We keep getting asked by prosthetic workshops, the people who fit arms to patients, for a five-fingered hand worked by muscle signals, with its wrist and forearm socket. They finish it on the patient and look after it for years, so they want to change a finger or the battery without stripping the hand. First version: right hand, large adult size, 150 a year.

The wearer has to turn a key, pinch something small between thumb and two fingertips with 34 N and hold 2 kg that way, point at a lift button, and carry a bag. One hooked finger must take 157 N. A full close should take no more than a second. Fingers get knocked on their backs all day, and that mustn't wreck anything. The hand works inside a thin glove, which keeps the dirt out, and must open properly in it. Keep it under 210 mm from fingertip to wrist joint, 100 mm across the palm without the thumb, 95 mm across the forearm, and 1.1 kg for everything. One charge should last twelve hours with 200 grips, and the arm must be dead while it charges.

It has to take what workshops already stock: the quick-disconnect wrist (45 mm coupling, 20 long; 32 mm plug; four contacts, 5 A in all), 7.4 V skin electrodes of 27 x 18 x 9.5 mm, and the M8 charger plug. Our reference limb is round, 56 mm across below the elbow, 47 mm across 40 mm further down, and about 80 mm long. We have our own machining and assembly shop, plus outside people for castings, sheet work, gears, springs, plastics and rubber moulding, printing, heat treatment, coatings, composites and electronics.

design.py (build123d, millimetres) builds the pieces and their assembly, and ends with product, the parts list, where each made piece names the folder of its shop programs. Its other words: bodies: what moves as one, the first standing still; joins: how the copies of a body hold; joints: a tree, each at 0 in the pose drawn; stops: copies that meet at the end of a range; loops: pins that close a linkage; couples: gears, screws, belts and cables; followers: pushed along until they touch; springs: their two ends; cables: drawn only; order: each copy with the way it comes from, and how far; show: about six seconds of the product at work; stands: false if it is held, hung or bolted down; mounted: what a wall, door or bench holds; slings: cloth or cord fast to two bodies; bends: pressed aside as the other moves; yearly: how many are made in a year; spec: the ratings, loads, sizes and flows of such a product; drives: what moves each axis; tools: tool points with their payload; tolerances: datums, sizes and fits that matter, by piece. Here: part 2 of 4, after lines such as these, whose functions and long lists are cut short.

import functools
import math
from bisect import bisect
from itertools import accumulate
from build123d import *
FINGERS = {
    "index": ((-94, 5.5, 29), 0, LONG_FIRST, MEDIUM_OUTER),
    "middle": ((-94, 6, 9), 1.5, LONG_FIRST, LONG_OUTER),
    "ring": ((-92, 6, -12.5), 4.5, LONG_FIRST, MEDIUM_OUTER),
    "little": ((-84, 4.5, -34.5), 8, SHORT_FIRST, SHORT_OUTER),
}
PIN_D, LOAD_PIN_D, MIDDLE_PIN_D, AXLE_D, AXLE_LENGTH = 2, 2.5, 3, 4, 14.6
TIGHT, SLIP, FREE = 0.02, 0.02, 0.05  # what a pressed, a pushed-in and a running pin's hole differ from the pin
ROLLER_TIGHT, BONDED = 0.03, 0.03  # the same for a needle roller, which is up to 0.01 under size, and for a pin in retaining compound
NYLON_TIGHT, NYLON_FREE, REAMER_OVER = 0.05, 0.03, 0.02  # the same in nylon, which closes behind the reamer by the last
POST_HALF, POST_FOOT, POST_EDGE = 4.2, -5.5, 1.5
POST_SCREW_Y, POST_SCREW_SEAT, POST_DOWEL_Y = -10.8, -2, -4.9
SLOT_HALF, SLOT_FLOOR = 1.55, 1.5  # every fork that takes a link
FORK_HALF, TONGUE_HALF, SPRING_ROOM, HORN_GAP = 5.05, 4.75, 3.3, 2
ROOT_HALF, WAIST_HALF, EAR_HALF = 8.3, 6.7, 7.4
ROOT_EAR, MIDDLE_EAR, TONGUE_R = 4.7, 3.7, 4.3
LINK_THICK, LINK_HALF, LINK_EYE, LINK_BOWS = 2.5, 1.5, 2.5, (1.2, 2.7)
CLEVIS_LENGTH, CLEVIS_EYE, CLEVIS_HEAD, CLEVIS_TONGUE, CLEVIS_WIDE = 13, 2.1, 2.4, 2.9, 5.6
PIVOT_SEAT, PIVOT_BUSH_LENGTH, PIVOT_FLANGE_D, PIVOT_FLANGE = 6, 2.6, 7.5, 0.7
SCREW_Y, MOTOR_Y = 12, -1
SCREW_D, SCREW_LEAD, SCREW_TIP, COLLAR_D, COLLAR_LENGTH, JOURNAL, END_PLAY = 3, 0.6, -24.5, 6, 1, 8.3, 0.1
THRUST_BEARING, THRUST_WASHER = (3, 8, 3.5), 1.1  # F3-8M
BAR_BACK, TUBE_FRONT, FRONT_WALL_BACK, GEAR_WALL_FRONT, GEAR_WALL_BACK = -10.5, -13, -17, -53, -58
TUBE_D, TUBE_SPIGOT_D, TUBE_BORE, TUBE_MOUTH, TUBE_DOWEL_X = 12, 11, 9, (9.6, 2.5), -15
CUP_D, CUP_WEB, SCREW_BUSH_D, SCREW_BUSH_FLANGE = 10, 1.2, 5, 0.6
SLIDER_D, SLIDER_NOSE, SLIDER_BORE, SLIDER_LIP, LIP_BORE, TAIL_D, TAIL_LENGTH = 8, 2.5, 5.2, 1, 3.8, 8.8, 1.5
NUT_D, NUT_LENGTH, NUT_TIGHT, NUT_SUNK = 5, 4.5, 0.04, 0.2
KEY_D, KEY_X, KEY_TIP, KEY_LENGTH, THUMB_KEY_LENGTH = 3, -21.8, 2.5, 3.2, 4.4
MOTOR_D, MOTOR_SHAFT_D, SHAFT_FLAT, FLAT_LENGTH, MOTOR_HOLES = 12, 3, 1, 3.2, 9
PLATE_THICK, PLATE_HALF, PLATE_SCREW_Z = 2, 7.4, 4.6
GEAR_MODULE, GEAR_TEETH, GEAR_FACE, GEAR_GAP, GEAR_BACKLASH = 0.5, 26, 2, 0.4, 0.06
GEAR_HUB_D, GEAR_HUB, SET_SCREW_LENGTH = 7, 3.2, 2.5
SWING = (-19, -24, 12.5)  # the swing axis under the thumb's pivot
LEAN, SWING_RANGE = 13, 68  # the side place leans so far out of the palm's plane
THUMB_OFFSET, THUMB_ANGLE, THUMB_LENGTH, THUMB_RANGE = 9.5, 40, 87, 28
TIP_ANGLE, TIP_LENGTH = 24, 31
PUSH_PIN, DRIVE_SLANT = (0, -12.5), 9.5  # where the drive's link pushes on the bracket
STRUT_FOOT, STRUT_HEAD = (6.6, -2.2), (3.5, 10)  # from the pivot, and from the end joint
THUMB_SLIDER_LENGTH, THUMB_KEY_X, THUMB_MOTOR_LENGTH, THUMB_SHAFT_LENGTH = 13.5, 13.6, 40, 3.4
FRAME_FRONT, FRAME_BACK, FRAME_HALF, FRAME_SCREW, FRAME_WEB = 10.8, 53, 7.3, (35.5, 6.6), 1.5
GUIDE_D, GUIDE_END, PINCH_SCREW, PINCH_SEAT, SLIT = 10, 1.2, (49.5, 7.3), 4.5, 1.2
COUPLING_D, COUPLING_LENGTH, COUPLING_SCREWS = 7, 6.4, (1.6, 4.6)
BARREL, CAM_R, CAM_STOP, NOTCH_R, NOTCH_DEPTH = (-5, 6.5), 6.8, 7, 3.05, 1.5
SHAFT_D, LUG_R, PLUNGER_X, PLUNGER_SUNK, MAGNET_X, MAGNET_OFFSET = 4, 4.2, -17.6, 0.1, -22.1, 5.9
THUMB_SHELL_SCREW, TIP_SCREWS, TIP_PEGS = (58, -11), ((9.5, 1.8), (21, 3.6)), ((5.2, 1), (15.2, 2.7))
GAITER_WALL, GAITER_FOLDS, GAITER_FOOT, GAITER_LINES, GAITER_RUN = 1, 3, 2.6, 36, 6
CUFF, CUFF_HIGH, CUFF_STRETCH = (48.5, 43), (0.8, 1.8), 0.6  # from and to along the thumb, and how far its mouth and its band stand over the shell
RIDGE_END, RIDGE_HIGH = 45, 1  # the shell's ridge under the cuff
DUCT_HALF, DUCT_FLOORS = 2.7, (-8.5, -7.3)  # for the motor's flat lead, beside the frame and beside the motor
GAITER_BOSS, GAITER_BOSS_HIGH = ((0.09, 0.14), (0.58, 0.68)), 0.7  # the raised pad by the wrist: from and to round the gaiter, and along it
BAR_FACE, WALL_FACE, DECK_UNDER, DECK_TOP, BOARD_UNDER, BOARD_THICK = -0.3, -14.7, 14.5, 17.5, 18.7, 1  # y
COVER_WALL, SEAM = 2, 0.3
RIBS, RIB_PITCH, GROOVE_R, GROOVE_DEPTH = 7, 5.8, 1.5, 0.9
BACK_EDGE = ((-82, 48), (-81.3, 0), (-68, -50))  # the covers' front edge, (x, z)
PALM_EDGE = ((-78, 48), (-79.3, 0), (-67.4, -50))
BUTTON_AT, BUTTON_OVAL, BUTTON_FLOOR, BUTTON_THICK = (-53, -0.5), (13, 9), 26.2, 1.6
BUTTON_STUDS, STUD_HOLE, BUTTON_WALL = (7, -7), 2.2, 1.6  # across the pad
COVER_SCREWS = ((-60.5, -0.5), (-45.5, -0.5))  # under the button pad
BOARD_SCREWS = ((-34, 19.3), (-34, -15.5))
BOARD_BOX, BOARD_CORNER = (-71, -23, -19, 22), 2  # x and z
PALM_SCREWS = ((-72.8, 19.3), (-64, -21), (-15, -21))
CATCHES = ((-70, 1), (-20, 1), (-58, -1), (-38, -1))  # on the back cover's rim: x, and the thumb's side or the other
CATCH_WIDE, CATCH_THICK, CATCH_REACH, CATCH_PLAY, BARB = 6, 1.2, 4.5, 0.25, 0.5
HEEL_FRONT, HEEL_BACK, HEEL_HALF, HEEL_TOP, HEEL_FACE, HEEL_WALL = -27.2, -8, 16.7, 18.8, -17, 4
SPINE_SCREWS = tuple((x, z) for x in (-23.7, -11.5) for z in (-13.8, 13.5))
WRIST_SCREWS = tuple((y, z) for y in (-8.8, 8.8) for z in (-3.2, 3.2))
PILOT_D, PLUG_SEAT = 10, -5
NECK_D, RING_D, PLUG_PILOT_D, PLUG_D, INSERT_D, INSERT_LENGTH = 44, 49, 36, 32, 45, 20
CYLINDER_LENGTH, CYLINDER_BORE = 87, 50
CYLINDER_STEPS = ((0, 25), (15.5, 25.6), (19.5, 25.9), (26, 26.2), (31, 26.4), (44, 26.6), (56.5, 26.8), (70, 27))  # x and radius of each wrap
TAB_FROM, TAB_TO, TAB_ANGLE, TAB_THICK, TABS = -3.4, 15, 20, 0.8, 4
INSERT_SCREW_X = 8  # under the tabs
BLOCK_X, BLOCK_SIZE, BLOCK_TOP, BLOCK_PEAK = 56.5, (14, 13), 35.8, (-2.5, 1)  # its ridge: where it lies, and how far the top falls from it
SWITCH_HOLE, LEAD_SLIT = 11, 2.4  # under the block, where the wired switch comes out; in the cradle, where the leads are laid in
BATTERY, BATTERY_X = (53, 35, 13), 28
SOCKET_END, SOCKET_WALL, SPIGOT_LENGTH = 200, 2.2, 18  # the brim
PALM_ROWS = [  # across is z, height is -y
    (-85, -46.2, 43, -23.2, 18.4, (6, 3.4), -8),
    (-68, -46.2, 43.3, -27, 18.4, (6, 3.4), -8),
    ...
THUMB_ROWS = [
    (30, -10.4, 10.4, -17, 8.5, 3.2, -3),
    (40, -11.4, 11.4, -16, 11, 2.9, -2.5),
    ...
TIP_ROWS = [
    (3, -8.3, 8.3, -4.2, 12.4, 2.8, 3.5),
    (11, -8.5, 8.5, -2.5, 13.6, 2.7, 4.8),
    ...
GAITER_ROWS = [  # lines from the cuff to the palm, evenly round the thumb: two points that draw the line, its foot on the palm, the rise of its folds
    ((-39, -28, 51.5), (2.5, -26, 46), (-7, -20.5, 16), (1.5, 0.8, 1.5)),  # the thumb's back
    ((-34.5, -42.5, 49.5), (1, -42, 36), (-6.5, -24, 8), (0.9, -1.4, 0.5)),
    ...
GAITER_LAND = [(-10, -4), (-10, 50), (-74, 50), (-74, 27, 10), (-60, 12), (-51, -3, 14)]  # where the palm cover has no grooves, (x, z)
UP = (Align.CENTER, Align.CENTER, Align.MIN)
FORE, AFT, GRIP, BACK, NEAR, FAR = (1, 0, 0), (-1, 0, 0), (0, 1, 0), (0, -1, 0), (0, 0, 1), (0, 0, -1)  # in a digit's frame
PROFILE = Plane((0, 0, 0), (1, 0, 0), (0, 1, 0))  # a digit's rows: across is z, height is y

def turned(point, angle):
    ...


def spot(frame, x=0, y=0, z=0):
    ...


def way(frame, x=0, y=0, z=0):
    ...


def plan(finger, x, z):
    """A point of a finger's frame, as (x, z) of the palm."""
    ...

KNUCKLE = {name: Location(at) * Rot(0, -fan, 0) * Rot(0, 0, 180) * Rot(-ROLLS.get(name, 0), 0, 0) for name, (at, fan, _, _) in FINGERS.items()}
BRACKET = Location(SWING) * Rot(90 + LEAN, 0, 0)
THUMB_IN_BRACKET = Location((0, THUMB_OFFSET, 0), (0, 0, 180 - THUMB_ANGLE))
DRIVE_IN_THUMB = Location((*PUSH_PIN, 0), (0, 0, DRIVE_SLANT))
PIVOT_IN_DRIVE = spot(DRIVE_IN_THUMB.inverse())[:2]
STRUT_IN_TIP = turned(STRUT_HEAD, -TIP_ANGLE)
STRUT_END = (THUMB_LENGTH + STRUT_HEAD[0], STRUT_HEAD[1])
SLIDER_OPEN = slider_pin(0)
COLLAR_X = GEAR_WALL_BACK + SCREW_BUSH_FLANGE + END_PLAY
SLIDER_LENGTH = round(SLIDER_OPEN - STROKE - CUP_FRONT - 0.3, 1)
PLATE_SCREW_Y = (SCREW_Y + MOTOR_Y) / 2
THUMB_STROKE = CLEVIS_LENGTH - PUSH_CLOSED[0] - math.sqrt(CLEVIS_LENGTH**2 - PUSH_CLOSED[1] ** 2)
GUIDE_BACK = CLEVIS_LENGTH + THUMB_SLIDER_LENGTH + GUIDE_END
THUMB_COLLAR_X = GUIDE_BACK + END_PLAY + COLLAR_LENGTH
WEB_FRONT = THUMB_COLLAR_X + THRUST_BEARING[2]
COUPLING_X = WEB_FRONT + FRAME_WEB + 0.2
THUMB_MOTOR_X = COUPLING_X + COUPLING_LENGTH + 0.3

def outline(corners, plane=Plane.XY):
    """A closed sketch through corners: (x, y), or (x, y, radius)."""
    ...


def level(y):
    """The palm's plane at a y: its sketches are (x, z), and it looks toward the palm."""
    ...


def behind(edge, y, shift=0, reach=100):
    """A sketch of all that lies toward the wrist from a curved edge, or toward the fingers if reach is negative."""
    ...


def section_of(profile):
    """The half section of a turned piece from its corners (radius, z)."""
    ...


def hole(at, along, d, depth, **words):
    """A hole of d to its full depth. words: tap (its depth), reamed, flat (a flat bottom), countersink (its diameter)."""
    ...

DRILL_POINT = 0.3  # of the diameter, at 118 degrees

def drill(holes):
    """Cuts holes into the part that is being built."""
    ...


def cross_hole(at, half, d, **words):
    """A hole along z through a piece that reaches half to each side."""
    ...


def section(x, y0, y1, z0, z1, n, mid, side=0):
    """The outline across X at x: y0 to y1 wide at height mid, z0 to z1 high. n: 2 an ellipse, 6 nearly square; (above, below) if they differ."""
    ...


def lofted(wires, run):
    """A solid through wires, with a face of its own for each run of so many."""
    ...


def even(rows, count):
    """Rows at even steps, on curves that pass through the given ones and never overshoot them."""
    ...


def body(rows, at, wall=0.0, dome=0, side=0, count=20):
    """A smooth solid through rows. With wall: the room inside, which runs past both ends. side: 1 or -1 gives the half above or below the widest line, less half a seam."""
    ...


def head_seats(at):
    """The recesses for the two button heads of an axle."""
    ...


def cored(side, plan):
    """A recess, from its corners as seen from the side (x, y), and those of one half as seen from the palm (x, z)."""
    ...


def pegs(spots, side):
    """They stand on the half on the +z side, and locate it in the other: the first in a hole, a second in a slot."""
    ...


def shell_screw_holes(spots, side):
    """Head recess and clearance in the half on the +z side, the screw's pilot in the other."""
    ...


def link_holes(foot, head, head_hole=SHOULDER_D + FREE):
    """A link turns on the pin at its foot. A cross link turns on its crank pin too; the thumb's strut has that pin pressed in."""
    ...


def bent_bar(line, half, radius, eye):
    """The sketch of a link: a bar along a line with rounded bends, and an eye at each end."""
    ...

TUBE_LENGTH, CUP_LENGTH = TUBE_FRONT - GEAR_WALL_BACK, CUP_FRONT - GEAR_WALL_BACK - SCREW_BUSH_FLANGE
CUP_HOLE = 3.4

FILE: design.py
def make_bearing_cup():
    """It seats the thrust bearing's fixed washer. Its origin lies in its open end."""
    r, bore, floor = (CUP_D - FREE) / 2, (THRUST_BEARING[1] + FREE) / 2, CUP_LENGTH - CUP_WEB
    with BuildPart() as cup:
        revolve(section_of([(bore + 0.3, 0), (r, 0), (r, CUP_LENGTH), (CUP_HOLE / 2, CUP_LENGTH), (CUP_HOLE / 2, floor), (bore, floor), (bore, 0.3)]), Axis.Z)
    return cup.part


def slider_holes():
    return [hole((SLIDER_D / 2, 0, 0), (-1, 0, 0), PIN_D - ROLLER_TIGHT, SLIDER_D, reamed=True, through=True)]


def slider_outside(length, pushes):
    """From the nose. The one that pulls has a head at its tail, which is its stop; the one that pushes stops with the tail's face."""
    r = SLIDER_D / 2
    tail = [(r, 0.3 - length), (r - 0.3, -length)] if pushes else [(r, TAIL_LENGTH - length), (TAIL_D / 2, TAIL_LENGTH - length), (TAIL_D / 2, 0.3 - length), (TAIL_D / 2 - 0.3, -length)]
    return [(r - 0.4, SLIDER_NOSE), (r, SLIDER_NOSE - 0.4), *tail]


def slider_profile(length, pushes):
    """The nut bears on a lip: behind it where the slider pulls, before it where it pushes."""
    bore, lip, nut = SLIDER_BORE / 2, LIP_BORE / 2, NUT_D / 2
    front = SLIDER_LIP + NUT_LENGTH + NUT_SUNK * pushes - length
    if pushes:
        inside = [(nut + NUT_SUNK, -length), (nut, NUT_SUNK - length), (nut, front - SLIDER_LIP), (lip, front - SLIDER_LIP), (lip, front), (bore, front + (bore - lip) * 2 * DRILL_POINT)]
    else:
        inside = [(lip, -length), (lip, front - NUT_LENGTH), (nut, front - NUT_LENGTH), (nut, front), (bore, front + (bore - nut) * 2 * DRILL_POINT)]
    return [(bore, SLIDER_NOSE), *slider_outside(length, pushes), *inside]


FORK_DEPTH, FOLD_DEPTH, KEY_OVERRUN = 2.5, 6.5, 0.5
FINGER_KEYWAY = SLIDER_OPEN - KEY_X + KEY_OVERRUN
THUMB_KEYWAY = THUMB_KEY_X - CLEVIS_LENGTH + THUMB_STROKE


def make_slider(length=SLIDER_LENGTH, keyway=FINGER_KEYWAY, fork=FOLD_DEPTH, pushes=False):
    """Its origin lies on its pin. The fork's slot takes the link as it folds back, and on the other side runs on as a keyway, which keeps it from turning."""
    with BuildPart() as slider:
        revolve(section_of(slider_profile(length, pushes)), Axis.Z)
        for reach, depth in ((keyway, 5), (fork, -5)):
            with BuildSketch(Plane.XZ):
                SlotCenterPoint((0, 5), (0, -reach + 0.05), 2 * SLOT_HALF)
            extrude(amount=depth, mode=Mode.SUBTRACT)
        drill(slider_holes())
    return slider.part


def make_thumb_slider():
    return make_slider(THUMB_SLIDER_LENGTH, THUMB_KEYWAY, FORK_DEPTH, True)


def make_drive_nut():
    r = (NUT_D + NUT_TIGHT) / 2
    with BuildPart() as nut:
        revolve(section_of([(SCREW_D / 2, 0), (r - 0.3, 0), (r, 0.3), (r, NUT_LENGTH), (SCREW_D / 2, NUT_LENGTH)]), Axis.Z)
    return nut.part


RELIEF_D, RELIEF_LENGTH = 2.2, 1
FINGER_THREAD = (COLLAR_LENGTH + THRUST_BEARING[2] + RELIEF_LENGTH, SCREW_TIP - COLLAR_X)  # from and to, from the collar's rear face
THUMB_THREAD = (COLLAR_LENGTH + RELIEF_LENGTH, THUMB_COLLAR_X - CLEVIS_LENGTH - FORK_DEPTH)


def make_lead_screw(thread=FINGER_THREAD):
    """M3 x 0.6, which locks itself. A finger's thrust bearing sits before the collar, the thumb's behind it."""
    r, (start, tip) = SCREW_D / 2, thread
    with BuildPart() as screw:
        revolve(section_of([(0, tip), (r - 0.35, tip), (r, tip - 0.35), (r, 0.35 - JOURNAL), (r - 0.35, -JOURNAL), (0, -JOURNAL)]), Axis.Z)
        add(make_ring(RELIEF_D, 2 * SCREW_D, start - RELIEF_LENGTH, start), mode=Mode.SUBTRACT)
        Cylinder(COLLAR_D / 2, COLLAR_LENGTH, align=UP)
        with Locations((0, SHAFT_FLAT, -JOURNAL)):  # flat for the set screw
            Box(SCREW_D, 1, FLAT_LENGTH, align=(Align.CENTER, Align.MIN, Align.MIN), mode=Mode.SUBTRACT)
    return screw.part


def make_thumb_lead_screw():
    return make_lead_screw(THUMB_THREAD)


def gear_sketch():
    """Involute teeth at 20 degrees, with a tooth on +x."""
    pitch = GEAR_MODULE * GEAR_TEETH / 2
    base, tip, root = pitch * math.cos(math.radians(20)), pitch + GEAR_MODULE, pitch - 1.25 * GEAR_MODULE
    involute = lambda r: math.degrees(math.sqrt(max(r * r - base * base, 0)) / base - math.acos(min(base / r, 1)))
    half = lambda r: 90 / GEAR_TEETH - math.degrees(GEAR_BACKLASH / 2 / pitch) + involute(pitch) - involute(r)
    with BuildSketch() as sketch:
        with BuildLine():
            for tooth in range(GEAR_TEETH):
                at = lambda r, side, k=tooth: turned((r, 0), k * 360 / GEAR_TEETH + side * half(r))
                ThreePointArc(at(root, -1), at(pitch, -1), at(tip, -1))
                Line(at(tip, -1), at(tip, 1))
                ThreePointArc(at(tip, 1), at(pitch, 1), at(root, 1))
                Line(at(root, 1), at(root, -1, tooth + 1))
        make_face()
    return sketch.sketch


def gear_holes():
    return [hole((0, GEAR_HUB_D / 2, GEAR_FACE + GEAR_HUB / 2), (0, -1, 0), 2, 3.3, tap=3.3, through=True)]


def make_spur_gear():
    """The same on the motor and on the screw: it slides on, and a set screw in its hub bears on the shaft's flat."""
    with BuildPart() as gear:
        extrude(gear_sketch(), GEAR_FACE)
        Cylinder(GEAR_HUB_D / 2, GEAR_FACE + GEAR_HUB, align=UP)
        Cylinder((MOTOR_SHAFT_D + SLIP) / 2, 20, mode=Mode.SUBTRACT)
        drill(gear_holes())
    return gear.part


PLATE_SCREWS = [(side * x, y) for x, y in ((MOTOR_HOLES / 2, MOTOR_Y), (PLATE_SCREW_Z, PLATE_SCREW_Y)) for side in (1, -1)]  # into the motor, into the chassis


def plate_holes():
    return [hole((0, SCREW_Y, -PLATE_THICK), (0, 0, 1), SCREW_BUSH_D, PLATE_THICK, reamed=True, through=True),
            *[hole((*at, -PLATE_THICK), (0, 0, 1), 2.2, PLATE_THICK, countersink=4.6, through=True) for at in PLATE_SCREWS]]


def make_motor_plate():
    """It carries the motor, and keeps the tube and the screw in the chassis."""
    with BuildPart() as plate:
        with BuildSketch():
            with Locations((0, PLATE_SCREW_Y)):
                SlotCenterToCenter(SCREW_Y - MOTOR_Y, 2 * PLATE_HALF, rotation=90)
            with Locations((0, MOTOR_Y)):
                Circle(1.7, mode=Mode.SUBTRACT)
        extrude(amount=-PLATE_THICK)
        drill(plate_holes())
    return plate.part


# Thumb


def cam_point(normal, along, out=CAM_STOP):
    """A point of the bracket's cam as (y, z), on the flat that looks toward an angle."""
    return turned((out, along), normal)


SIDE_NORMAL = -90 - LEAN  # where the heel's face lies, seen from the bracket in its two places
OPPOSED_NORMAL = SIDE_NORMAL - SWING_RANGE
MAGNET_AT = (MAGNET_X - SWING[0], *cam_point(OPPOSED_NORMAL, -MAGNET_OFFSET))
MAGNET_WAY = (0, *turned((-1, 0), OPPOSED_NORMAL))


def bracket_holes():
    return [
        cross_hole((0, THUMB_OFFSET), POST_HALF, PIVOT_SEAT, reamed=True),
        cross_hole(spot(THUMB_IN_BRACKET, *PUSH_PIN)[:2], POST_HALF, LOAD_PIN_D + FREE, reamed=True),
        cross_hole(spot(THUMB_IN_BRACKET, *STRUT_FOOT)[:2], POST_HALF, PIN_D - TIGHT, reamed=True),
        hole((BARREL[0], 0, 0), (1, 0, 0), SHAFT_D + FREE, BARREL[1] - BARREL[0], reamed=True, through=True),
        hole(MAGNET_AT, MAGNET_WAY, 2.1, 1.1),
    ]


def make_swing_bracket(drilled=True):
    """Its origin lies on the swing axis. The two flats of its hardened cam are its stops; each of the two notches holds 0.63 N m without friction."""
    with BuildPart() as bracket:
        extrude(outline([(BARREL[0], 0), (BARREL[1], 0), (BARREL[1], 10.5, 3), (12.1, 18.9, 2.4), (7.8, 22.5, 2.4), (1.2, 14.9, 1.6), (-3.4, 19.2, 2.3), (-7.1, 15.3, 2.3), (BARREL[0], 12, 2)]), POST_HALF, both=True)
        with BuildSketch(Plane.YZ.offset(BARREL[0])):
            Circle(CAM_R)
            add(outline([(0, 0), cam_point(SIDE_NORMAL, 0, 12), cam_point(OPPOSED_NORMAL, 0, 12)]), mode=Mode.INTERSECT)
            add(outline([(0, 0), cam_point(SIDE_NORMAL, 0), (*cam_point(SIDE_NORMAL, 5), 0.5), (4.2, -POST_HALF, 1.6), (6, -POST_HALF), (6, POST_HALF), (-2, POST_HALF, 2),
                         (*cam_point(OPPOSED_NORMAL, -8.2, 4), 0.8), (*cam_point(OPPOSED_NORMAL, -8.2), 1.1), cam_point(OPPOSED_NORMAL, 0)]))
            with Locations(*[cam_point(normal, 0, CAM_R - NOTCH_DEPTH + NOTCH_R) for normal in (SIDE_NORMAL, OPPOSED_NORMAL)]):
                Circle(NOTCH_R, mode=Mode.SUBTRACT)
        extrude(amount=BARREL[1] - BARREL[0])
        with Locations((0, THUMB_OFFSET + 1.3, 0)):
            Box(40, 20, 2 * SLOT_HALF, align=(Align.CENTER, Align.MIN, Align.CENTER), mode=Mode.SUBTRACT)
        drill(bracket_holes() if drilled else [])
    return bracket.part


FRAME_THIN, FRAME_THICK, FRAME_GRIP = -6.4, -7.2, 9.3  # its back round the guide, and at the key pin and the motor; its other side
FRAME_FORK = ((FRAME_FRONT, 5.8), (18.5, FRAME_GRIP))  # the corners of the fork's floor
SLIT_END = THUMB_MOTOR_X + 1


def frame_bores():
    """From the front for the screw, the guide bush and the thrust bearing, from the back for the motor and the coupling."""
    front, back = (FRAME_FRONT, 0, 0), (FRAME_BACK, 0, 0)
    return [
        hole(front, (1, 0, 0), SCREW_D + 0.1, WEB_FRONT + FRAME_WEB - FRAME_FRONT, through=True),
        hole(front, (1, 0, 0), GUIDE_D, GUIDE_BACK - FRAME_FRONT, flat=True, bored=True),
        hole(front, (1, 0, 0), THRUST_BEARING[1] + FREE, WEB_FRONT - FRAME_FRONT, flat=True, bored=True),
        hole(back, (-1, 0, 0), MOTOR_D + SLIP, FRAME_BACK - THUMB_MOTOR_X, flat=True, bored=True),
        hole(back, (-1, 0, 0), COUPLING_D + 1, FRAME_BACK - WEB_FRONT - FRAME_WEB, flat=True),
    ]


def frame_holes():
    top = (*PINCH_SCREW, FRAME_HALF)
    return [
        cross_hole(PIVOT_IN_DRIVE, FRAME_HALF, AXLE_D - TIGHT, reamed=True),
        cross_hole(FRAME_SCREW, FRAME_HALF, 2, tap=2 * FRAME_HALF),
        hole((THUMB_KEY_X, FRAME_THICK, 0), (0, 1, 0), KEY_D - TIGHT, 3.5, reamed=True, through=True),
        hole((COUPLING_X + COUPLING_SCREWS[0], FRAME_THIN, 0), (0, 1, 0), 2.5, 3.5, through=True),  # for the coupling's key
        hole((*PINCH_SCREW, -FRAME_HALF), (0, 0, 1), 2, FRAME_HALF, tap=FRAME_HALF, through=True),
        hole(top, (0, 0, -1), 2.2, FRAME_HALF, flat=True),
    ]


def make_thumb_frame(drilled=True):
    """x is the drive's axis, from the bracket's pin. Its slit end clamps the motor's gear head all round."""
    x, y = PIVOT_IN_DRIVE
    with BuildPart() as frame:
        extrude(outline([(FRAME_FRONT, FRAME_THICK), (17, FRAME_THICK, 3), (20, FRAME_THIN, 5), (37.5, FRAME_THIN, 5), (40.5, FRAME_THICK, 3), (FRAME_BACK, FRAME_THICK), (FRAME_BACK, FRAME_GRIP),
                         (21, FRAME_GRIP, 5), (x - 1.5, y + 6, 4.2), (x - 6.3, y + 0.4, 4.2)]), FRAME_HALF, both=True)
        extrude(outline([(-10, -10), (FRAME_FRONT, -10), *FRAME_FORK, (30, FRAME_GRIP), (30, 25), (-10, 25)]), FORK_HALF, both=True, mode=Mode.SUBTRACT)
        with BuildSketch(Plane.XY.offset(PINCH_SEAT)):  # seat for the pinch screw's head
            SlotCenterPoint((PINCH_SCREW[0], FRAME_GRIP + 1), PINCH_SCREW, 4.4)
        extrude(amount=FRAME_HALF, mode=Mode.SUBTRACT)
        if drilled:
            with BuildSketch(Plane.XZ):
                SlotCenterPoint((FRAME_BACK, 0), (SLIT_END + SLIT / 2, 0), SLIT)
            extrude(amount=-FRAME_GRIP, mode=Mode.SUBTRACT)
            drill(frame_bores() + frame_holes())
    return frame.part


GUIDE_LENGTH = GUIDE_BACK - FRAME_FRONT


def guide_holes():
    return [hole((0, -GUIDE_D / 2, GUIDE_BACK - THUMB_KEY_X), (0, 1, 0), KEY_D + 0.1, 3.5, through=True)]


def make_guide_bush():
    """It slides in up to a shoulder, and the key pin keeps it there. Its end wall, between the slider and the screw's collar, is the open stop."""
    r, bore, passage = (GUIDE_D - SLIP) / 2, (SLIDER_D + FREE) / 2, CUP_HOLE / 2
    with BuildPart() as bush:
        revolve(section_of([(passage, 0), (r - 0.3, 0), (r, 0.3), (r, GUIDE_LENGTH), (bore + 0.3, GUIDE_LENGTH), (bore, GUIDE_LENGTH - 0.3), (bore, GUIDE_END), (passage, GUIDE_END)]), Axis.Z)
        drill(guide_holes())
    return bush.part


def coupling_holes():
    return [hole((0, -COUPLING_D / 2, z), (0, 1, 0), 2, 3.3, tap=3.3, through=True) for z in COUPLING_SCREWS]


def make_coupling():
    """One set screw bears on the screw's flat, one on the motor shaft's."""
    r, bore = COUPLING_D / 2, (MOTOR_SHAFT_D + SLIP) / 2
    with BuildPart() as coupling:
        revolve(section_of([(bore + 0.3, 0), (r - 0.3, 0), (r, 0.3), (r, COUPLING_LENGTH), (bore, COUPLING_LENGTH), (bore, 0.3)]), Axis.Z)
        drill(coupling_holes())
    return coupling.part


def make_thumb_strut():
    with BuildPart() as strut:
        extrude(bent_bar([STRUT_FOOT, (13, 4.4), (44, 8.4), STRUT_END], 2.1, 10, LINK_EYE), LINK_THICK / 2, both=True)
        drill(link_holes(STRUT_FOOT, STRUT_END, PIN_D - TIGHT))
    return strut.part

@functools.cache
def thumb_body():
    return body(THUMB_ROWS, PROFILE)


def thumb_shell_holes():
    return [cross_hole((THUMB_LENGTH, 0), ROOT_HALF + 1, AXLE_D - NYLON_TIGHT, reamed=True)]


FRAME_SCREW_AT = spot(DRIVE_IN_THUMB, *FRAME_SCREW)[:2]
FRAME_SCREW_SEAT = 8.5


def make_thumb_shell(side, drilled=True):
    drive, (_, y0, y1, z0, z1, *fullness) = Plane(DRIVE_IN_THUMB), min(THUMB_SECTIONS, key=lambda row: abs(row[0] - RIDGE_END))
    with BuildPart(mode=Mode.PRIVATE) as ridged:
        add(thumb_body())
        extrude(Face(PROFILE * section(CUFF[1], y0 - RIDGE_HIGH, y1 + RIDGE_HIGH, z0 - RIDGE_HIGH, z1 + RIDGE_HIGH, *fullness)), RIDGE_END - CUFF[1], FORE)
    with BuildPart() as shell:
        with BuildSketch():
            add(outline([(31, -6), (CUFF[1], -13), (CUFF[1], -22), (74, -22), (78, -8.6), (THUMB_LENGTH, -ROOT_EAR), (THUMB_LENGTH, ROOT_EAR), (83.5, 6, 3), (79, 13), (31, 13)]))
            with Locations((THUMB_LENGTH, 0)):
                Circle(ROOT_EAR)
        extrude(amount=14 * side)
        add(ridged.part, mode=Mode.INTERSECT)
        extrude(outline([(20, FRAME_THICK - 0.15), (FRAME_BACK, FRAME_THICK - 0.15), (FRAME_BACK, FRAME_GRIP + 0.15), (20, FRAME_GRIP + 0.15)], drive), FRAME_HALF, both=True, mode=Mode.SUBTRACT)
        drill([hole(spot(DRIVE_IN_THUMB, FRAME_BACK - 1), way(DRIVE_IN_THUMB, 1), MOTOR_D + 0.5, THUMB_MOTOR_X + THUMB_MOTOR_LENGTH - FRAME_BACK + 1.5, flat=True)])
        extrude(outline([(80.5, -12), (96, -12), (96, 14), (80.5, 14)]), FORK_HALF, both=True, mode=Mode.SUBTRACT)
        extrude(outline([(73, -3.4, 3), (84, -3.4), (84, 3.4), (73, 3.4, 3)], PROFILE), -14, mode=Mode.SUBTRACT)  # window over the motor
        extrude(outline([(28, 0), (82, 4), (82, 16), (28, 16)]), SLOT_HALF + 0.1, both=True, mode=Mode.SUBTRACT)  # channel for the strut
        if side < 0:  # a duct for the motor's lead, on the flank, where nothing moves
            extrude(outline([(20, -5), (20, DUCT_FLOORS[0]), (FRAME_BACK + 3, DUCT_FLOORS[0]), (FRAME_BACK + 9, DUCT_FLOORS[1]), (80, DUCT_FLOORS[1]), (80, -5)], Plane(DRIVE_IN_THUMB * Plane.XZ.location)), DUCT_HALF, both=True, mode=Mode.SUBTRACT)
        drill(thumb_shell_holes() * drilled + head_seats((THUMB_LENGTH, 0)) + shell_screw_holes([THUMB_SHELL_SCREW], side))
        drill([hole((*FRAME_SCREW_AT, 14 * side), (0, 0, -side), 4.4, 14 - FRAME_SCREW_SEAT, flat=True), hole((*FRAME_SCREW_AT, 14 * side), (0, 0, -side), 2.3, 8)])
    return shell.part


def make_thumb_shell_near():
    return make_thumb_shell(1)


def make_thumb_shell_far():
    return make_thumb_shell(-1)


@functools.cache
def tip_body():
    return body(TIP_ROWS, PROFILE, count=32)


THUMB_PAD_BED = ((12, 15), (16.5, 8.2), (22.5, 6.8), (25.5, 4.4), (27.5, -1))  # the rubber caps the tip, on which the fingers' pads close


def thumb_pad_zone():
    return outline([*THUMB_PAD_BED, (TIP_LENGTH + 1, -1), (TIP_LENGTH + 1, 15)])


def tip_holes():
    return [cross_hole((0, 0), TONGUE_HALF, AXLE_D + NYLON_FREE, reamed=True), cross_hole(STRUT_IN_TIP, TONGUE_HALF, PIN_D + NYLON_FREE, reamed=True)]


def make_thumb_tip(side, drilled=True):
    with BuildPart() as half:
        extrude(outline([(5.2, -8), (TIP_LENGTH + 2, -8), (TIP_LENGTH + 2, 16), (6.4, 16), (5.2, 9)]), 10 * side)
        add(tip_body(), mode=Mode.INTERSECT)
        with BuildSketch():
            Circle(TONGUE_R)
            add(outline([(0, -TONGUE_R), (7, -3), (7, 5), (0, TONGUE_R)]))
            with Locations(STRUT_IN_TIP):
                Circle(3.2)
        extrude(amount=TONGUE_HALF * side)
        drill([hole((*STRUT_IN_TIP, 12 * side), (0, 0, -side), 6, 12 - TONGUE_HALF, flat=True)])
        extrude(thumb_pad_zone(), 11, both=True, mode=Mode.SUBTRACT)
        add(cored([(12, -6), (13.5, -0.8), (TIP_LENGTH, 0.8), (TIP_LENGTH, -6)], [(12.5, 7, 6), (TIP_LENGTH, 7)]), mode=Mode.SUBTRACT)  # the nail's facet
        extrude(outline([(-3, 4.8), (9, 4.6), (10.4, 7), (10.4, 16), (-3, 16)]), SLOT_HALF, both=True, mode=Mode.SUBTRACT)
        drill(tip_holes() * drilled + shell_screw_holes(TIP_SCREWS, side))
        pegs(TIP_PEGS, side)
    return half.part


def make_thumb_tip_near():
    return make_thumb_tip(1)


def make_thumb_tip_far():
    return make_thumb_tip(-1)


def make_thumb_pad():
    with BuildPart() as pad:
        extrude(thumb_pad_zone(), 11, both=True)
        add(tip_body(), mode=Mode.INTERSECT)
    return pad.part


def onto(rows, point, lift=0.0):
    """Where the line from a body's middle through a point (x, across, height) leaves it, or runs a lift above it."""
    x, across, height = point
    k = min(max(bisect([row[0] for row in rows], x), 1), len(rows) - 1)
    a, b = [(*row[:5], row[5][height < row[6]], row[6]) for row in rows[k - 1:k + 1]]
    _, y0, y1, z0, z1, n, mid = [p + (q - p) * (x - a[0]) / (b[0] - a[0]) for p, q in zip(a, b)]
    c, s = across - (y0 + y1) / 2, height - mid
    r = (abs(c / ((y1 - y0) / 2 + lift)) ** n + abs(s / (abs((z0 if s < 0 else z1) - mid) + lift)) ** n) ** (-1 / n)
    return Vector(x, (y0 + y1) / 2 + r * c, mid + r * s)


PALM_SECTIONS, THUMB_SECTIONS = even(PALM_ROWS, 80), even(THUMB_ROWS, 80)


def on_palm(point, lift=0.0):
    return Plane.XZ.from_local_coords(onto(PALM_SECTIONS, (point.X, point.Z, -point.Y), lift))


def on_thumb(x, turn, lift):
    """turn: from the thumb's back by the palm's side, as a part of the way round."""
    c, s = turned((1, 0), 360 * turn)
    x, z, y = onto(THUMB_SECTIONS, (x, 11 * s, -2.4 - 13 * c), lift)
    return Vector(spot(BRACKET * THUMB_IN_BRACKET, x, y, z))


def on_round(u):
    """The weights of four neighbours at a place between the middle two."""
    return (-u * (1 - u) ** 2 / 2, 1 + u * u * (3 * u - 5) / 2, u * (1 + u * (4 - 3 * u)) / 2, -u * u * (1 - u) / 2)


@functools.cache
def gaiter_line(turn):
    """The four points that draw a line of the gaiter from the cuff to the palm, and the rise of its folds."""
    k, u = divmod(turn * len(GAITER_ROWS), 1)
    rows = [GAITER_ROWS[(int(k) + i) % len(GAITER_ROWS)] for i in (-1, 0, 1, 2)]
    first, second, foot, rise = [sum((Vector(row[i]) * w for row, w in zip(rows, on_round(u))), Vector()) for i in range(4)]
    return (on_thumb(CUFF[1] - 1, turn, RIDGE_HIGH + 0.2 + rise.length / 7), first, second, on_palm(foot, 1.6)), rise


def gaiter_middle(turn, t):
    """The middle of the wall; t runs from 0 at the cuff to 1 at the palm. The folds are round at crest and floor, and steep between."""
    (points, rise), phase = gaiter_line(turn), 2 * math.pi * GAITER_FOLDS * t
    t += rise.length / (rise.length + 1.2) * math.sin(2 * phase) / (4 * math.pi * GAITER_FOLDS)
    return sum((point * (math.comb(3, k) * t**k * (1 - t) ** (3 - k)) for k, point in enumerate(points)), rise * ((1 - math.cos(phase)) / 2))


def gaiter_skin(turn, t, lift):
    """A point that lies a lift outside the middle of the wall."""
    across, along = [gaiter_middle(turn + a, t + b) - gaiter_middle(turn - a, t - b) for a, b in ((0.002, 0), (0, 0.002))]
    return gaiter_middle(turn, t) + across.cross(along).normalized() * lift


def gaiter_foot(turn, out, lift=-0.05):
    """A point on the palm cover, so far outside the middle of the gaiter's foot."""
    before, middle, after = [gaiter_line(turn + step)[0][-1] for step in (-0.002, 0, 0.002)]
    return on_palm(on_palm(middle) + (middle - on_palm(middle)).cross(after - before).normalized() * out, lift)


@functools.cache
def gaiter_side(turn, side):
    """The edges of the gaiter's outside (1) or inside (-1), from the cuff's mouth to the foot's outer edge."""
    steps = 14 * GAITER_FOLDS
    last = steps - 1 - (side > 0)
    folds = {k: gaiter_skin(turn, k / steps, side * GAITER_WALL / 2) for k in range(1, last + 1)}
    curve, ends = Edge.make_spline(list(folds.values()), parameters=list(folds)), [1, *range(7, last, 7), last]
    lip = [(RIDGE_END + 0.1, -CUFF_STRETCH), (RIDGE_END + 0.1, RIDGE_HIGH - 0.2), (CUFF[1], RIDGE_HIGH - 0.2), (CUFF[1] - 1.1, RIDGE_HIGH)]
    band = [(CUFF[0], CUFF_HIGH[0]), (RIDGE_END + 0.4, CUFF_HIGH[1]), (CUFF[1], CUFF_HIGH[1])]
    cuff = [on_thumb(x, turn, high) for x, high in ((CUFF[0], -CUFF_STRETCH), *(band if side > 0 else lip))]
    foot = [gaiter_foot(turn, out * GAITER_FOOT / 2) for out in range(side, 2, 2)]
    lines = lambda points: [Edge.make_line(a, b) for a, b in zip(points, points[1:])]
    return [*lines([*cuff, folds[1]]), *[curve.trim(folds[a], folds[b]) for a, b in zip(ends, ends[1:])], *lines([folds[last], *foot])]


def gaiter_faces():
    """The faces that the wall's section sweeps on its way round the thumb."""
    lines = [Wire(gaiter_side(turn, 1) + gaiter_side(turn, -1)) for turn in (k % GAITER_LINES / GAITER_LINES for k in range(GAITER_LINES + 1))]
    return [face for k in range(0, GAITER_LINES, GAITER_RUN) for face in Shell.make_loft(lines[k:k + GAITER_RUN + 1]).faces()]


def gaiter_boss():
    (a, b), (s, t) = GAITER_BOSS
    floor = Face.make_surface_from_array_of_points([[gaiter_middle(a + (b - a) * i / 5, s + (t - s) * k / 5) for i in range(6)] for k in range(6)])
    middle = ((a + b) / 2, (s + t) / 2)
    return Solid.extrude(floor, gaiter_skin(*middle, GAITER_WALL / 2 + GAITER_BOSS_HIGH) - gaiter_middle(*middle))


def make_gaiter():
    """A bellows. Its three folds are deep between thumb and palm, so that every line of it is longer than the swing and the grip ask. The cuff's lip hooks over the shell's ridge."""
    with BuildPart() as gaiter:
        add(Solid(Shell(gaiter_faces())))
        add(gaiter_boss())
    return gaiter.part


def gaiter_opening():
    """What the thumb takes of the palm cover: all that lies inside the gaiter's foot."""
    rings = [Wire([Edge.make_spline([gaiter_foot(k / GAITER_LINES, -GAITER_FOOT / 2 - 0.1, lift) for k in range(GAITER_LINES)], periodic=True, parameters=list(range(GAITER_LINES + 1)))]) for lift in (1.5, -3.5)]
    return Solid.make_loft([Vertex(-35, -70, 70), *rings, Vertex(-35, 12, 0)], ruled=True)


@functools.cache
def palm_body(wall=0.0, side=0):
    return body(PALM_ROWS, Plane.XZ, wall, side=side)


# Palm

BAR_ARCH = [(BAR_FACE, 42.4), (14, 42.4, 6), (19.8, 35.5, 5), (20.4, 25, 5), (19.2, 19, 4), (21, 14, 4), (21, 4, 4), (19.4, -1.5, 4), (20.8, -7, 4), (20.8, -17, 4),
            (18.4, -23, 4), (19.4, -29, 4), (19, -39.5, 4), (13, -44.6, 5), (BAR_FACE, -44.6)]  # (y, z): it rises to each post
WALL_HALF, CORNER_R = 7.6, 3.2  # how far the walls reach past the outer drives, and their inside corners
COVER_STEPS, WINDOW_FLOOR = (-12.4, 15.3), 4  # y of the steps that clear the covers, and of the windows' floors


def stations(x, step, first=WALL_HALF, last=-WALL_HALF, front=True):
    """Corners (x, z) of a face that lies square to each finger at its x, from the index to the little finger. step: where it leaves the ring finger and reaches the little one."""
    reach = {"index": (first, -WALL_HALF), "middle": (WALL_HALF, -WALL_HALF), "ring": (WALL_HALF, step[0]), "little": (step[1], last)}
    corners = [plan(finger, x, z) for finger, pair in reach.items() for z in pair]
    return [*corners[:5], (*corners[5], 1 if front else CORNER_R), (*corners[6], CORNER_R if front else 0.5), corners[7]]


def tube_dowel_holes():
    return [hole(spot(frame, TUBE_DOWEL_X), way(frame, y=1), PIN_D - TIGHT, SCREW_Y - SLIDER_D / 2, reamed=True, through=True) for frame in KNUCKLE.values()]


def chassis_holes():
    holes = []
    for frame in KNUCKLE.values():
        ahead, back, wall = way(frame, 1), way(frame, -1), GEAR_WALL_FRONT - GEAR_WALL_BACK + 3
        holes += [
            hole(spot(frame, POST_FOOT, POST_SCREW_Y), back, 2.5, 6, tap=6, through=True),
            hole(spot(frame, POST_FOOT, POST_DOWEL_Y), back, PIN_D + SLIP, 3.5, reamed=True),
            hole(spot(frame, GEAR_WALL_BACK, MOTOR_Y), ahead, MOTOR_D + FREE, wall, reamed=True, through=True),
            hole(spot(frame, GEAR_WALL_BACK, SCREW_Y), ahead, TUBE_SPIGOT_D, TUBE_LENGTH + 1, reamed=True, through=True),
            hole(spot(frame, GEAR_WALL_BACK, SCREW_Y), ahead, TUBE_D, wall, reamed=True, through=True),
            *[hole(spot(frame, GEAR_WALL_BACK, PLATE_SCREW_Y, side * PLATE_SCREW_Z), ahead, 2, wall + 2, tap=wall + 2, through=True) for side in (1, -1)],
        ]
    down = lambda at, y, d, depth, **words: hole((at[0], y, at[1]), (0, -1, 0), d, depth, **words)
    thick = DECK_TOP - DECK_UNDER
    holes += [down(at, BOARD_UNDER, 2, BOARD_UNDER - DECK_UNDER, tap=BOARD_UNDER - DECK_UNDER, through=True) for at in COVER_SCREWS + BOARD_SCREWS]
    holes += [down(at, DECK_TOP, 2.7, thick, countersink=5.6, through=True) for at in SPINE_SCREWS]
    holes += [down((PLUNGER_X, SWING[2]), DECK_TOP, 4, thick, through=True)]  # for the driver that sets the detent
    return holes + [h for at in PALM_SCREWS for h in (down(at, DECK_TOP, 2.4, thick, through=True), down(at, DECK_TOP, 4.5, 1, flat=True))]


def make_palm_chassis(drilled=True):
    """The knuckle bar, the two walls that carry the drives, and the deck that joins them and runs on to the heel."""
    front_wall_back = stations(FRONT_WALL_BACK, (-10.6, 6.5), front=False)[::-1]
    gear_wall_back = stations(GEAR_WALL_BACK, (-10.9, 7.6), front=False)[::-1]
    index_ear = [(*plan("index", -11, WALL_HALF), CORNER_R), plan("index", -11, 11)]
    little_ear = [plan("little", -12.4, -11), (*plan("little", -12.4, -WALL_HALF), CORNER_R)]
    deck = [*stations(-15, (-10.6, 6.5)), plan("little", GEAR_WALL_BACK + 2.5, -WALL_HALF), plan("little", GEAR_WALL_BACK + 0.1, -3), (*plan("little", GEAR_WALL_BACK + 0.1, 2.6), CORNER_R), (-11.5, -24.3, 3), (-11.5, -HEEL_HALF, CORNER_R),
            (HEEL_BACK, -HEEL_HALF), (HEEL_BACK, HEEL_HALF), (-24, HEEL_HALF, CORNER_R), (-24.5, 22, 2), (*plan("index", GEAR_WALL_BACK + 0.1, -7), CORNER_R), plan("index", GEAR_WALL_BACK + 0.1, -2), plan("index", GEAR_WALL_BACK + 2.5, WALL_HALF)]
    with BuildPart() as chassis:
        extrude(outline([*stations(POST_FOOT, (-8, 10.5), 16, -12), (-60, -48), (-60, 44)], level(23)), 23 - BAR_FACE)
        extrude(behind(BACK_EDGE, 24, -SEAM), 26, mode=Mode.SUBTRACT)
        extrude(outline([*stations(-8, (-9, 9), 11, -11), *little_ear, *front_wall_back, *index_ear], level(DECK_TOP)), DECK_TOP - BAR_FACE)
        extrude(outline(BAR_ARCH, Plane.YZ.offset(-100)), 40, mode=Mode.INTERSECT)
        with BuildPart():  # the wall for the tubes' front ends
            extrude(outline([*stations(TUBE_FRONT, (-10.6, 7.6)), *front_wall_back], level(BAR_FACE)), BAR_FACE - WALL_FACE)
            extrude(outline([(5, 38), (-8.4, 38), (WALL_FACE, 31.7), (WALL_FACE, -35), (-9, -40.7), (5, -40.7)], Plane.YZ.offset(-100)), 40, mode=Mode.INTERSECT)
        extrude(outline([*stations(GEAR_WALL_FRONT, (-9, 7.6)), *gear_wall_back], level(DECK_TOP)), DECK_TOP - WALL_FACE)
        extrude(outline(deck, level(DECK_TOP)), DECK_TOP - DECK_UNDER)
        for y, amount in zip(COVER_STEPS, (4, -4)):
            extrude(outline([(*plan("little", -45, -5.2), CORNER_R), *[plan("little", x, z) for x, z in ((-60, -5.2), (-60, -10), (-45, -10))]], level(y)), amount, mode=Mode.SUBTRACT)
        with BuildSketch(level(BOARD_UNDER)):
            with Locations(*COVER_SCREWS, *BOARD_SCREWS):
                Circle(2.4)
        extrude(amount=BOARD_UNDER - DECK_TOP)
        for finger in FINGERS:  # a window over each motor, deeper behind the bar for the lead
            extrude(outline([(*plan(finger, x, z), 2.1) for x, z in ((BAR_BACK, 5), (GEAR_WALL_FRONT + 4, 5), (GEAR_WALL_FRONT + 4, -5), (BAR_BACK, -5))], level(24)), 24 - WINDOW_FLOOR, mode=Mode.SUBTRACT)
        extrude(outline([(-22, -8, 3), (-12, -8, 3), (-12, 8, 3), (-22, 8, 3)], level(24)), 12, mode=Mode.SUBTRACT)  # way for the wrist's lead
        drill(tube_dowel_holes() + chassis_holes() if drilled else [])
    return chassis.part


HALL_AT = (MAGNET_X, HEEL_FACE, SWING[2] - MAGNET_OFFSET)
HEEL_POCKET = (-13, -11.2, 6.2)  # its floor (y) and its sides (z)


def heel_holes():
    length = HEEL_BACK - HEEL_FRONT
    return [
        hole((HEEL_BACK, *SWING[1:]), (-1, 0, 0), SHAFT_D - TIGHT, length, reamed=True, through=True),
        hole((HEEL_BACK, 0, 0), (-1, 0, 0), PILOT_D, HEEL_WALL, reamed=True, through=True),
        *[hole((HEEL_BACK, *at), (-1, 0, 0), 3.3, HEEL_WALL, through=True) for at in WRIST_SCREWS],
        *[hole((x, DECK_UNDER, z), (0, -1, 0), 2.5, 8, tap=6) for x, z in SPINE_SCREWS],
        hole((PLUNGER_X, HEEL_FACE, SWING[2]), (0, 1, 0), BALL_PLUNGER_D, BALL_PLUNGER_L + 3.5, tap=BALL_PLUNGER_L + 1),
        hole((PLUNGER_X, DECK_UNDER, SWING[2]), (0, -1, 0), 4, 10, through=True),  # for the driver that sets the detent
        hole(HALL_AT, (0, 1, 0), 3.05, 12),
    ]


def make_heel_block(drilled=True):
    """It joins the chassis to the wrist, and its two lugs carry the thumb."""
    floor, low, high = HEEL_POCKET
    with BuildPart() as heel:
        with BuildSketch(Plane.YZ.offset(HEEL_FRONT)):
            add(outline([(DECK_UNDER, -HEEL_HALF), (DECK_UNDER, HEEL_TOP), (HEEL_FACE + 1, HEEL_TOP), (HEEL_FACE - 2, HEEL_HALF, 4), (SWING[1], HEEL_HALF), (SWING[1], SWING[2] - LUG_R), (HEEL_FACE, SWING[2] - LUG_R, 2.1), (HEEL_FACE, -HEEL_HALF, 9)]))
            with Locations(SWING[1:]):
                Circle(LUG_R)
        extrude(amount=HEEL_BACK - HEEL_FRONT)
        extrude(outline([(20, low), (20, high), (floor, high, 3.2), (floor, low, 3.2)], Plane.YZ.offset(HEEL_FRONT)), HEEL_BACK - HEEL_FRONT - HEEL_WALL, mode=Mode.SUBTRACT)
        with Locations((SWING[0] + sum(BARREL) / 2, HEEL_FACE, SWING[2])):
            Box(BARREL[1] - BARREL[0] + 0.2, 20, 20, align=(Align.CENTER, Align.MAX, Align.CENTER), mode=Mode.SUBTRACT)
        drill(heel_holes() if drilled else [])
    return heel.part


def wrist_opening():
    drill([hole((0, 0, 0), (-1, 0, 0), NECK_D + 0.5, 8.4, flat=True)])


def groove_line(shift):
    """The middle of a round groove that runs across the palm a shift behind its front edge, and runs out up both sides."""
    rows, edge, points = even(PALM_ROWS, 600), Edge.make_three_point_arc(*PALM_EDGE), []
    for k in range(21):
        (c, s), x = turned((1, 0), 14 + 152 * k / 20), PALM_EDGE[1][0] + shift
        for _ in range(4):
            _, z0, z1, _, high, (n, _), mid = min(rows, key=lambda row: abs(row[0] - x))
            out, r = GROOVE_R - GROOVE_DEPTH + 1.1 * (k in (0, 20)), (abs(c) ** n + s**n) ** (-1 / n)
            z = (z0 + z1) / 2 + r * c * ((z1 - z0) / 2 + out)
            x = edge.arc_center.X + shift - math.sqrt(edge.radius**2 - (z - edge.arc_center.Y) ** 2)
        points.append((x, -mid - r * s * (high - mid + out), z))
    return Edge.make_spline(points)


def catch_plane(x, side):
    """It stands square to the seam at a catch, on the covers' inner face: x looks outward, y toward the back cover."""
    (a, at, b) = [Vector(row[0], -row[6], row[1 + (side > 0)]) for k in [bisect([row[0] for row in PALM_SECTIONS], x)] for row in PALM_SECTIONS[k - 1:k + 2]]
    out = Vector(-(b - a).Z, 0, (b - a).X).normalized() * side
    return Plane(at - out * COVER_WALL, out, (a - b) * side)


def catch(plane):
    """Its shoulder rests on the palm cover's rim, and its barb lies in a pocket under it."""
    back, face, rim = -CATCH_PLAY - CATCH_THICK, -CATCH_PLAY, 0.1 - SEAM / 2
    return outline([(back, 2.5), (0, 4.5), (1, 4.5), (1, rim), (0.2, rim), (0.2, 2), (face, 2), (face, -CATCH_REACH), (BARB, -CATCH_REACH), (face, -CATCH_REACH - 1.8), (back, -CATCH_REACH - 1.8)], plane)


def make_palm_cover():
    with BuildPart(mode=Mode.PRIVATE) as grooves:
        for rib in range(RIBS):
            line = groove_line(5.2 + rib * RIB_PITCH)
            add(lofted([Wire.make_circle(GROOVE_R, Plane(line @ t, (line % t).cross(Vector(1, 0, 0)), line % t)) for t in (k / 30 for k in range(31))], 6))
        extrude(outline(GAITER_LAND, level(12)), 45, mode=Mode.SUBTRACT)
    with BuildPart(mode=Mode.PRIVATE) as bosses:
        with BuildSketch(level(DECK_UNDER)):
            with Locations(*PALM_SCREWS):
                Circle(2.5)
        extrude(amount=45)
        add(palm_body(1.4), mode=Mode.INTERSECT)
    with BuildPart() as cover:
        add(palm_body(side=1))
        add(grooves.part, mode=Mode.SUBTRACT)
        add(palm_body(COVER_WALL, 1), mode=Mode.SUBTRACT)
        add(bosses.part)
        extrude(behind(BACK_EDGE, 12, reach=-30), 45, mode=Mode.SUBTRACT)
        extrude(behind(PALM_EDGE, -3, reach=-30), 30, mode=Mode.SUBTRACT)
        add(gaiter_opening(), mode=Mode.SUBTRACT)
        with Locations((HEEL_BACK + 0.25, HEEL_FACE, SWING[2])):  # room for the heel's rear lug
            Box(3, 12, 2 * LUG_R + 0.8, align=(Align.MAX, Align.MAX, Align.CENTER), mode=Mode.SUBTRACT)
        wrist_opening()
        for plane in (catch_plane(*place) for place in CATCHES):
            extrude(outline([(-0.5, 0.05 - CATCH_REACH), (BARB + 0.3, 0.05 - CATCH_REACH), (BARB + 0.3, -CATCH_REACH - 0.5), (-0.5, -CATCH_REACH - 2.8)], plane), CATCH_WIDE / 2 + 0.3, both=True, mode=Mode.SUBTRACT)
        drill([hole((x, DECK_UNDER, z), (0, -1, 0), 1.7, 6, flat=True) for x, z in PALM_SCREWS])
    return cover.part


BOARD_TOP = BOARD_UNDER + BOARD_THICK
SWITCH_TOP, PLUNGER_GAP = BOARD_TOP + 1.5, 0.5


def make_back_cover():
    with BuildPart() as cover:
        add(palm_body(side=-1))
        add(palm_body(COVER_WALL, -1), mode=Mode.SUBTRACT)
        extrude(behind(BACK_EDGE, 35, reach=-30), 45, mode=Mode.SUBTRACT)
        for place in CATCHES:
            extrude(catch(catch_plane(*place)), CATCH_WIDE / 2, both=True)
        extrude(outline([(-85, 30), (-79.8, 30), (-79.8, 36.8), (-82.6, 39), (-85, 39)], level(DECK_TOP + 0.2)), 6, mode=Mode.SUBTRACT)  # room for the chassis
        with BuildSketch(level(BUTTON_FLOOR + 0.1)):
            with Locations(BUTTON_AT):
                Ellipse(BUTTON_OVAL[0] + 1.2, BUTTON_OVAL[1] + 1.2)
        extrude(amount=BUTTON_WALL + 0.1)
        with BuildSketch(level(BUTTON_FLOOR - 1)):
            with Locations(*COVER_SCREWS):
                Circle(2.5)
        extrude(amount=BUTTON_FLOOR - 1 - BOARD_TOP)
        with BuildSketch(level(BUTTON_FLOOR)):
            with Locations(BUTTON_AT):
                Ellipse(BUTTON_OVAL[0] + 0.15, BUTTON_OVAL[1] + 0.15)
        extrude(amount=-4, mode=Mode.SUBTRACT)
        drill([hole((BUTTON_AT[0], BUTTON_FLOOR, BUTTON_AT[1]), (0, -1, 0), 10, 2, flat=True)])
        drill([hole((BUTTON_AT[0], BUTTON_FLOOR, BUTTON_AT[1] + z), (0, -1, 0), STUD_HOLE, 2, flat=True) for z in BUTTON_STUDS])
        drill([hole((x, BUTTON_FLOOR, z), (0, -1, 0), 2.3, 8, countersink=4.6) for x, z in COVER_SCREWS])
        wrist_opening()
    return cover.part


def make_button_pad():
    """It lies on z = 0; its plunger points down to the mode switch. Two barbed studs button it into the cover, over the cover's screws."""
    with BuildPart() as pad:
        with BuildSketch():
            Ellipse(*BUTTON_OVAL)
        extrude(amount=BUTTON_THICK)
        fillet(pad.edges().sort_by(Axis.Z)[-1], 0.6)
        with BuildSketch(Plane.XY.offset(BUTTON_THICK - 0.4)):
            with PolarLocations(10, 6, 30):
                Rectangle(9.4, 0.7)
            Circle(5.7)
            Circle(5, mode=Mode.SUBTRACT)
        extrude(amount=1, mode=Mode.SUBTRACT)
        with BuildSketch():
            Circle(2)
        extrude(amount=SWITCH_TOP + PLUNGER_GAP - BUTTON_FLOOR, taper=3)
        neck, barb, under = STUD_HOLE / 2 - 0.05, STUD_HOLE / 2 + 0.3, -BUTTON_WALL - 0.05
        for y in BUTTON_STUDS:
            revolve(outline([(0, 0), (neck, 0), (neck, under), (barb, under - 0.15), (0.7, under - 1.5), (0, under - 1.5)], Plane.XZ.offset(-y)), Axis((0, y, 0), (0, 0, 1)))
    return pad.part


BOARD_SIZE = (BOARD_BOX[1] - BOARD_BOX[0], BOARD_BOX[3] - BOARD_BOX[2])
BOARD_MIDDLE = ((BOARD_BOX[0] + BOARD_BOX[1]) / 2, (BOARD_BOX[2] + BOARD_BOX[3]) / 2)


def on_board(x, z):
    """A point of the palm in the board's own frame."""
    return (x - BOARD_MIDDLE[0], BOARD_MIDDLE[1] - z)


def make_control_board():
    with BuildPart() as board:
        with BuildSketch():
            RectangleRounded(*BOARD_SIZE, BOARD_CORNER)
            with Locations(*[on_board(*at) for at in COVER_SCREWS + BOARD_SCREWS]):
                Circle(1.1, mode=Mode.SUBTRACT)
        extrude(amount=BOARD_THICK)
    return board.part


# Wrist and forearm: turned pieces lie along z, which is the forearm's x

WRIST_PLATE_PROFILE = [(3.5, HEEL_BACK - 2), (PILOT_D / 2 - 0.32, HEEL_BACK - 2), (PILOT_D / 2 - 0.02, HEEL_BACK - 1.7), (PILOT_D / 2 - 0.02, HEEL_BACK), (NECK_D / 2 - 0.5, HEEL_BACK), (NECK_D / 2, HEEL_BACK + 0.5),
                       (NECK_D / 2, -2.4), (RING_D / 2 - 0.4, -2.4), (RING_D / 2, -2), (RING_D / 2, -0.8), (RING_D / 2 - 0.4, -0.4), (PLUG_PILOT_D / 2 + 0.35, -0.4),
                       (PLUG_PILOT_D / 2 + 0.025, -0.725), (PLUG_PILOT_D / 2 + 0.025, PLUG_SEAT), (3.5, PLUG_SEAT)]


def wrist_plate_holes():
    return [hole((y, z, PLUG_SEAT), (0, 0, -1), 3.3, PLUG_SEAT - HEEL_BACK, through=True) for y, z in WRIST_SCREWS]


def make_wrist_plate():
    with BuildPart() as plate:
        revolve(section_of(WRIST_PLATE_PROFILE), Axis.Z)
        drill(wrist_plate_holes())
    return plate.part


def round_the_wrist(radius, z, count=TABS):
    """Points evenly round the axis, each with the way to it."""
    return [((*turned((radius, 0), k * 360 / count), z), (*turned((-1, 0), k * 360 / count), 0)) for k in range(count)]


def cylinder_outside():
    """Each wrap begins with a short slope."""
    points = [(CYLINDER_STEPS[0][1] - 0.4, 0), (CYLINDER_STEPS[0][1], 0.4)]
    for (_, low), (z, high) in zip(CYLINDER_STEPS, CYLINDER_STEPS[1:]):
        points += [(low, z), (high, z + 0.3)]
    return points + [(CYLINDER_STEPS[-1][1], CYLINDER_LENGTH - 0.4), (CYLINDER_STEPS[-1][1] - 0.4, CYLINDER_LENGTH)]


CYLINDER_INSIDE = [(INSERT_D / 2 + 0.425, 0), (INSERT_D / 2 + 0.025, 0.4), (INSERT_D / 2 + 0.025, INSERT_LENGTH), (21.5, INSERT_LENGTH), (21.5, INSERT_LENGTH + 2),
                   (CYLINDER_BORE / 2, INSERT_LENGTH + 2), (CYLINDER_BORE / 2, CYLINDER_LENGTH - 0.5), (CYLINDER_BORE / 2 + 0.5, CYLINDER_LENGTH)]
INSERT_SCREW_SEAT = CYLINDER_STEPS[0][1] - 0.2

def cylinder_holes():
    return [*[hole(at, along, 2.7, 4, countersink=6, through=True) for at, along in round_the_wrist(CYLINDER_STEPS[0][1], INSERT_SCREW_X)],
            hole((0, 27, BLOCK_X), (0, -1, 0), SWITCH_HOLE, 4, through=True)]


def make_wrist_cylinder():
    with BuildPart() as cylinder:
        revolve(section_of(cylinder_outside() + CYLINDER_INSIDE[::-1]), Axis.Z)
        drill(cylinder_holes())
    return cylinder.part


def make_wrist_tab():
    r = CYLINDER_STEPS[0][1]
    with BuildPart() as tab:
        revolve(outline([(r, TAB_FROM), (r + TAB_THICK, TAB_FROM), (r + TAB_THICK, TAB_TO), (r, TAB_TO)], Plane.XZ.rotated((0, 0, -TAB_ANGLE / 2))), Axis.Z, TAB_ANGLE)
    return tab.part


SWITCH_SIZE, SWITCH_Y, SWITCH_ASIDE = (10, 6, 5.5), 29.6, 1.5  # along the arm, across it, high; where its middle lies
SWITCH_TRAVEL, KNOB = 2.2, (2.2, 2)  # along the arm and high


def make_switch_block():
    """A cap, open beneath, that goes down over the wired switch on the cylinder's +y. The knob is on its far side."""
    with BuildPart() as block:
        low, high = BLOCK_X - BLOCK_SIZE[0] / 2, BLOCK_X + BLOCK_SIZE[0] / 2
        extrude(outline([(22, low), (BLOCK_TOP - BLOCK_PEAK[1], low, 1.5), (BLOCK_TOP, BLOCK_X + BLOCK_PEAK[0], 5), (BLOCK_TOP - BLOCK_PEAK[1], high, 1.5), (22, high)], Plane.YZ), BLOCK_SIZE[1] / 2, both=True)
        fillet([e for e in block.edges() if abs(abs(e.center().X) - BLOCK_SIZE[1] / 2) < 0.01 and e.center().Y > 23], 1.2)
        revolve(section_of([(0, 0), *cylinder_outside(), (0, CYLINDER_LENGTH)]), Axis.Z, mode=Mode.SUBTRACT)
        with BuildSketch(level(SWITCH_Y)):  # a spigot, which stands in the cylinder's hole
            with Locations((0, BLOCK_X)):
                Circle(SWITCH_HOLE / 2 - 0.15)
            with Locations((SWITCH_ASIDE - SWITCH_SIZE[1] / 2 - 0.1, BLOCK_X)):
                Rectangle(SWITCH_HOLE, SWITCH_HOLE, align=(Align.MAX, Align.CENTER), mode=Mode.INTERSECT)
        extrude(amount=SWITCH_Y - CYLINDER_BORE / 2)
        for x, width, high, length in ((SWITCH_ASIDE, SWITCH_SIZE[1], SWITCH_SIZE[2], SWITCH_SIZE[0]), (BLOCK_SIZE[1] / 2, SWITCH_SIZE[1], KNOB[1] + 0.4, KNOB[0] + SWITCH_TRAVEL + 0.4)):
            with Locations((x, SWITCH_Y + high / 2 + 0.05, BLOCK_X)):
                Box(width + 0.2, BLOCK_TOP, length + 0.2, align=(Align.CENTER, Align.MAX, Align.CENTER), mode=Mode.SUBTRACT)
    return block.part


CRADLE, BATTERY_END = (INSERT_LENGTH + 2, CYLINDER_LENGTH - SPIGOT_LENGTH), BATTERY_X + BATTERY[0]
SLEEVE_END = BATTERY_END - 3
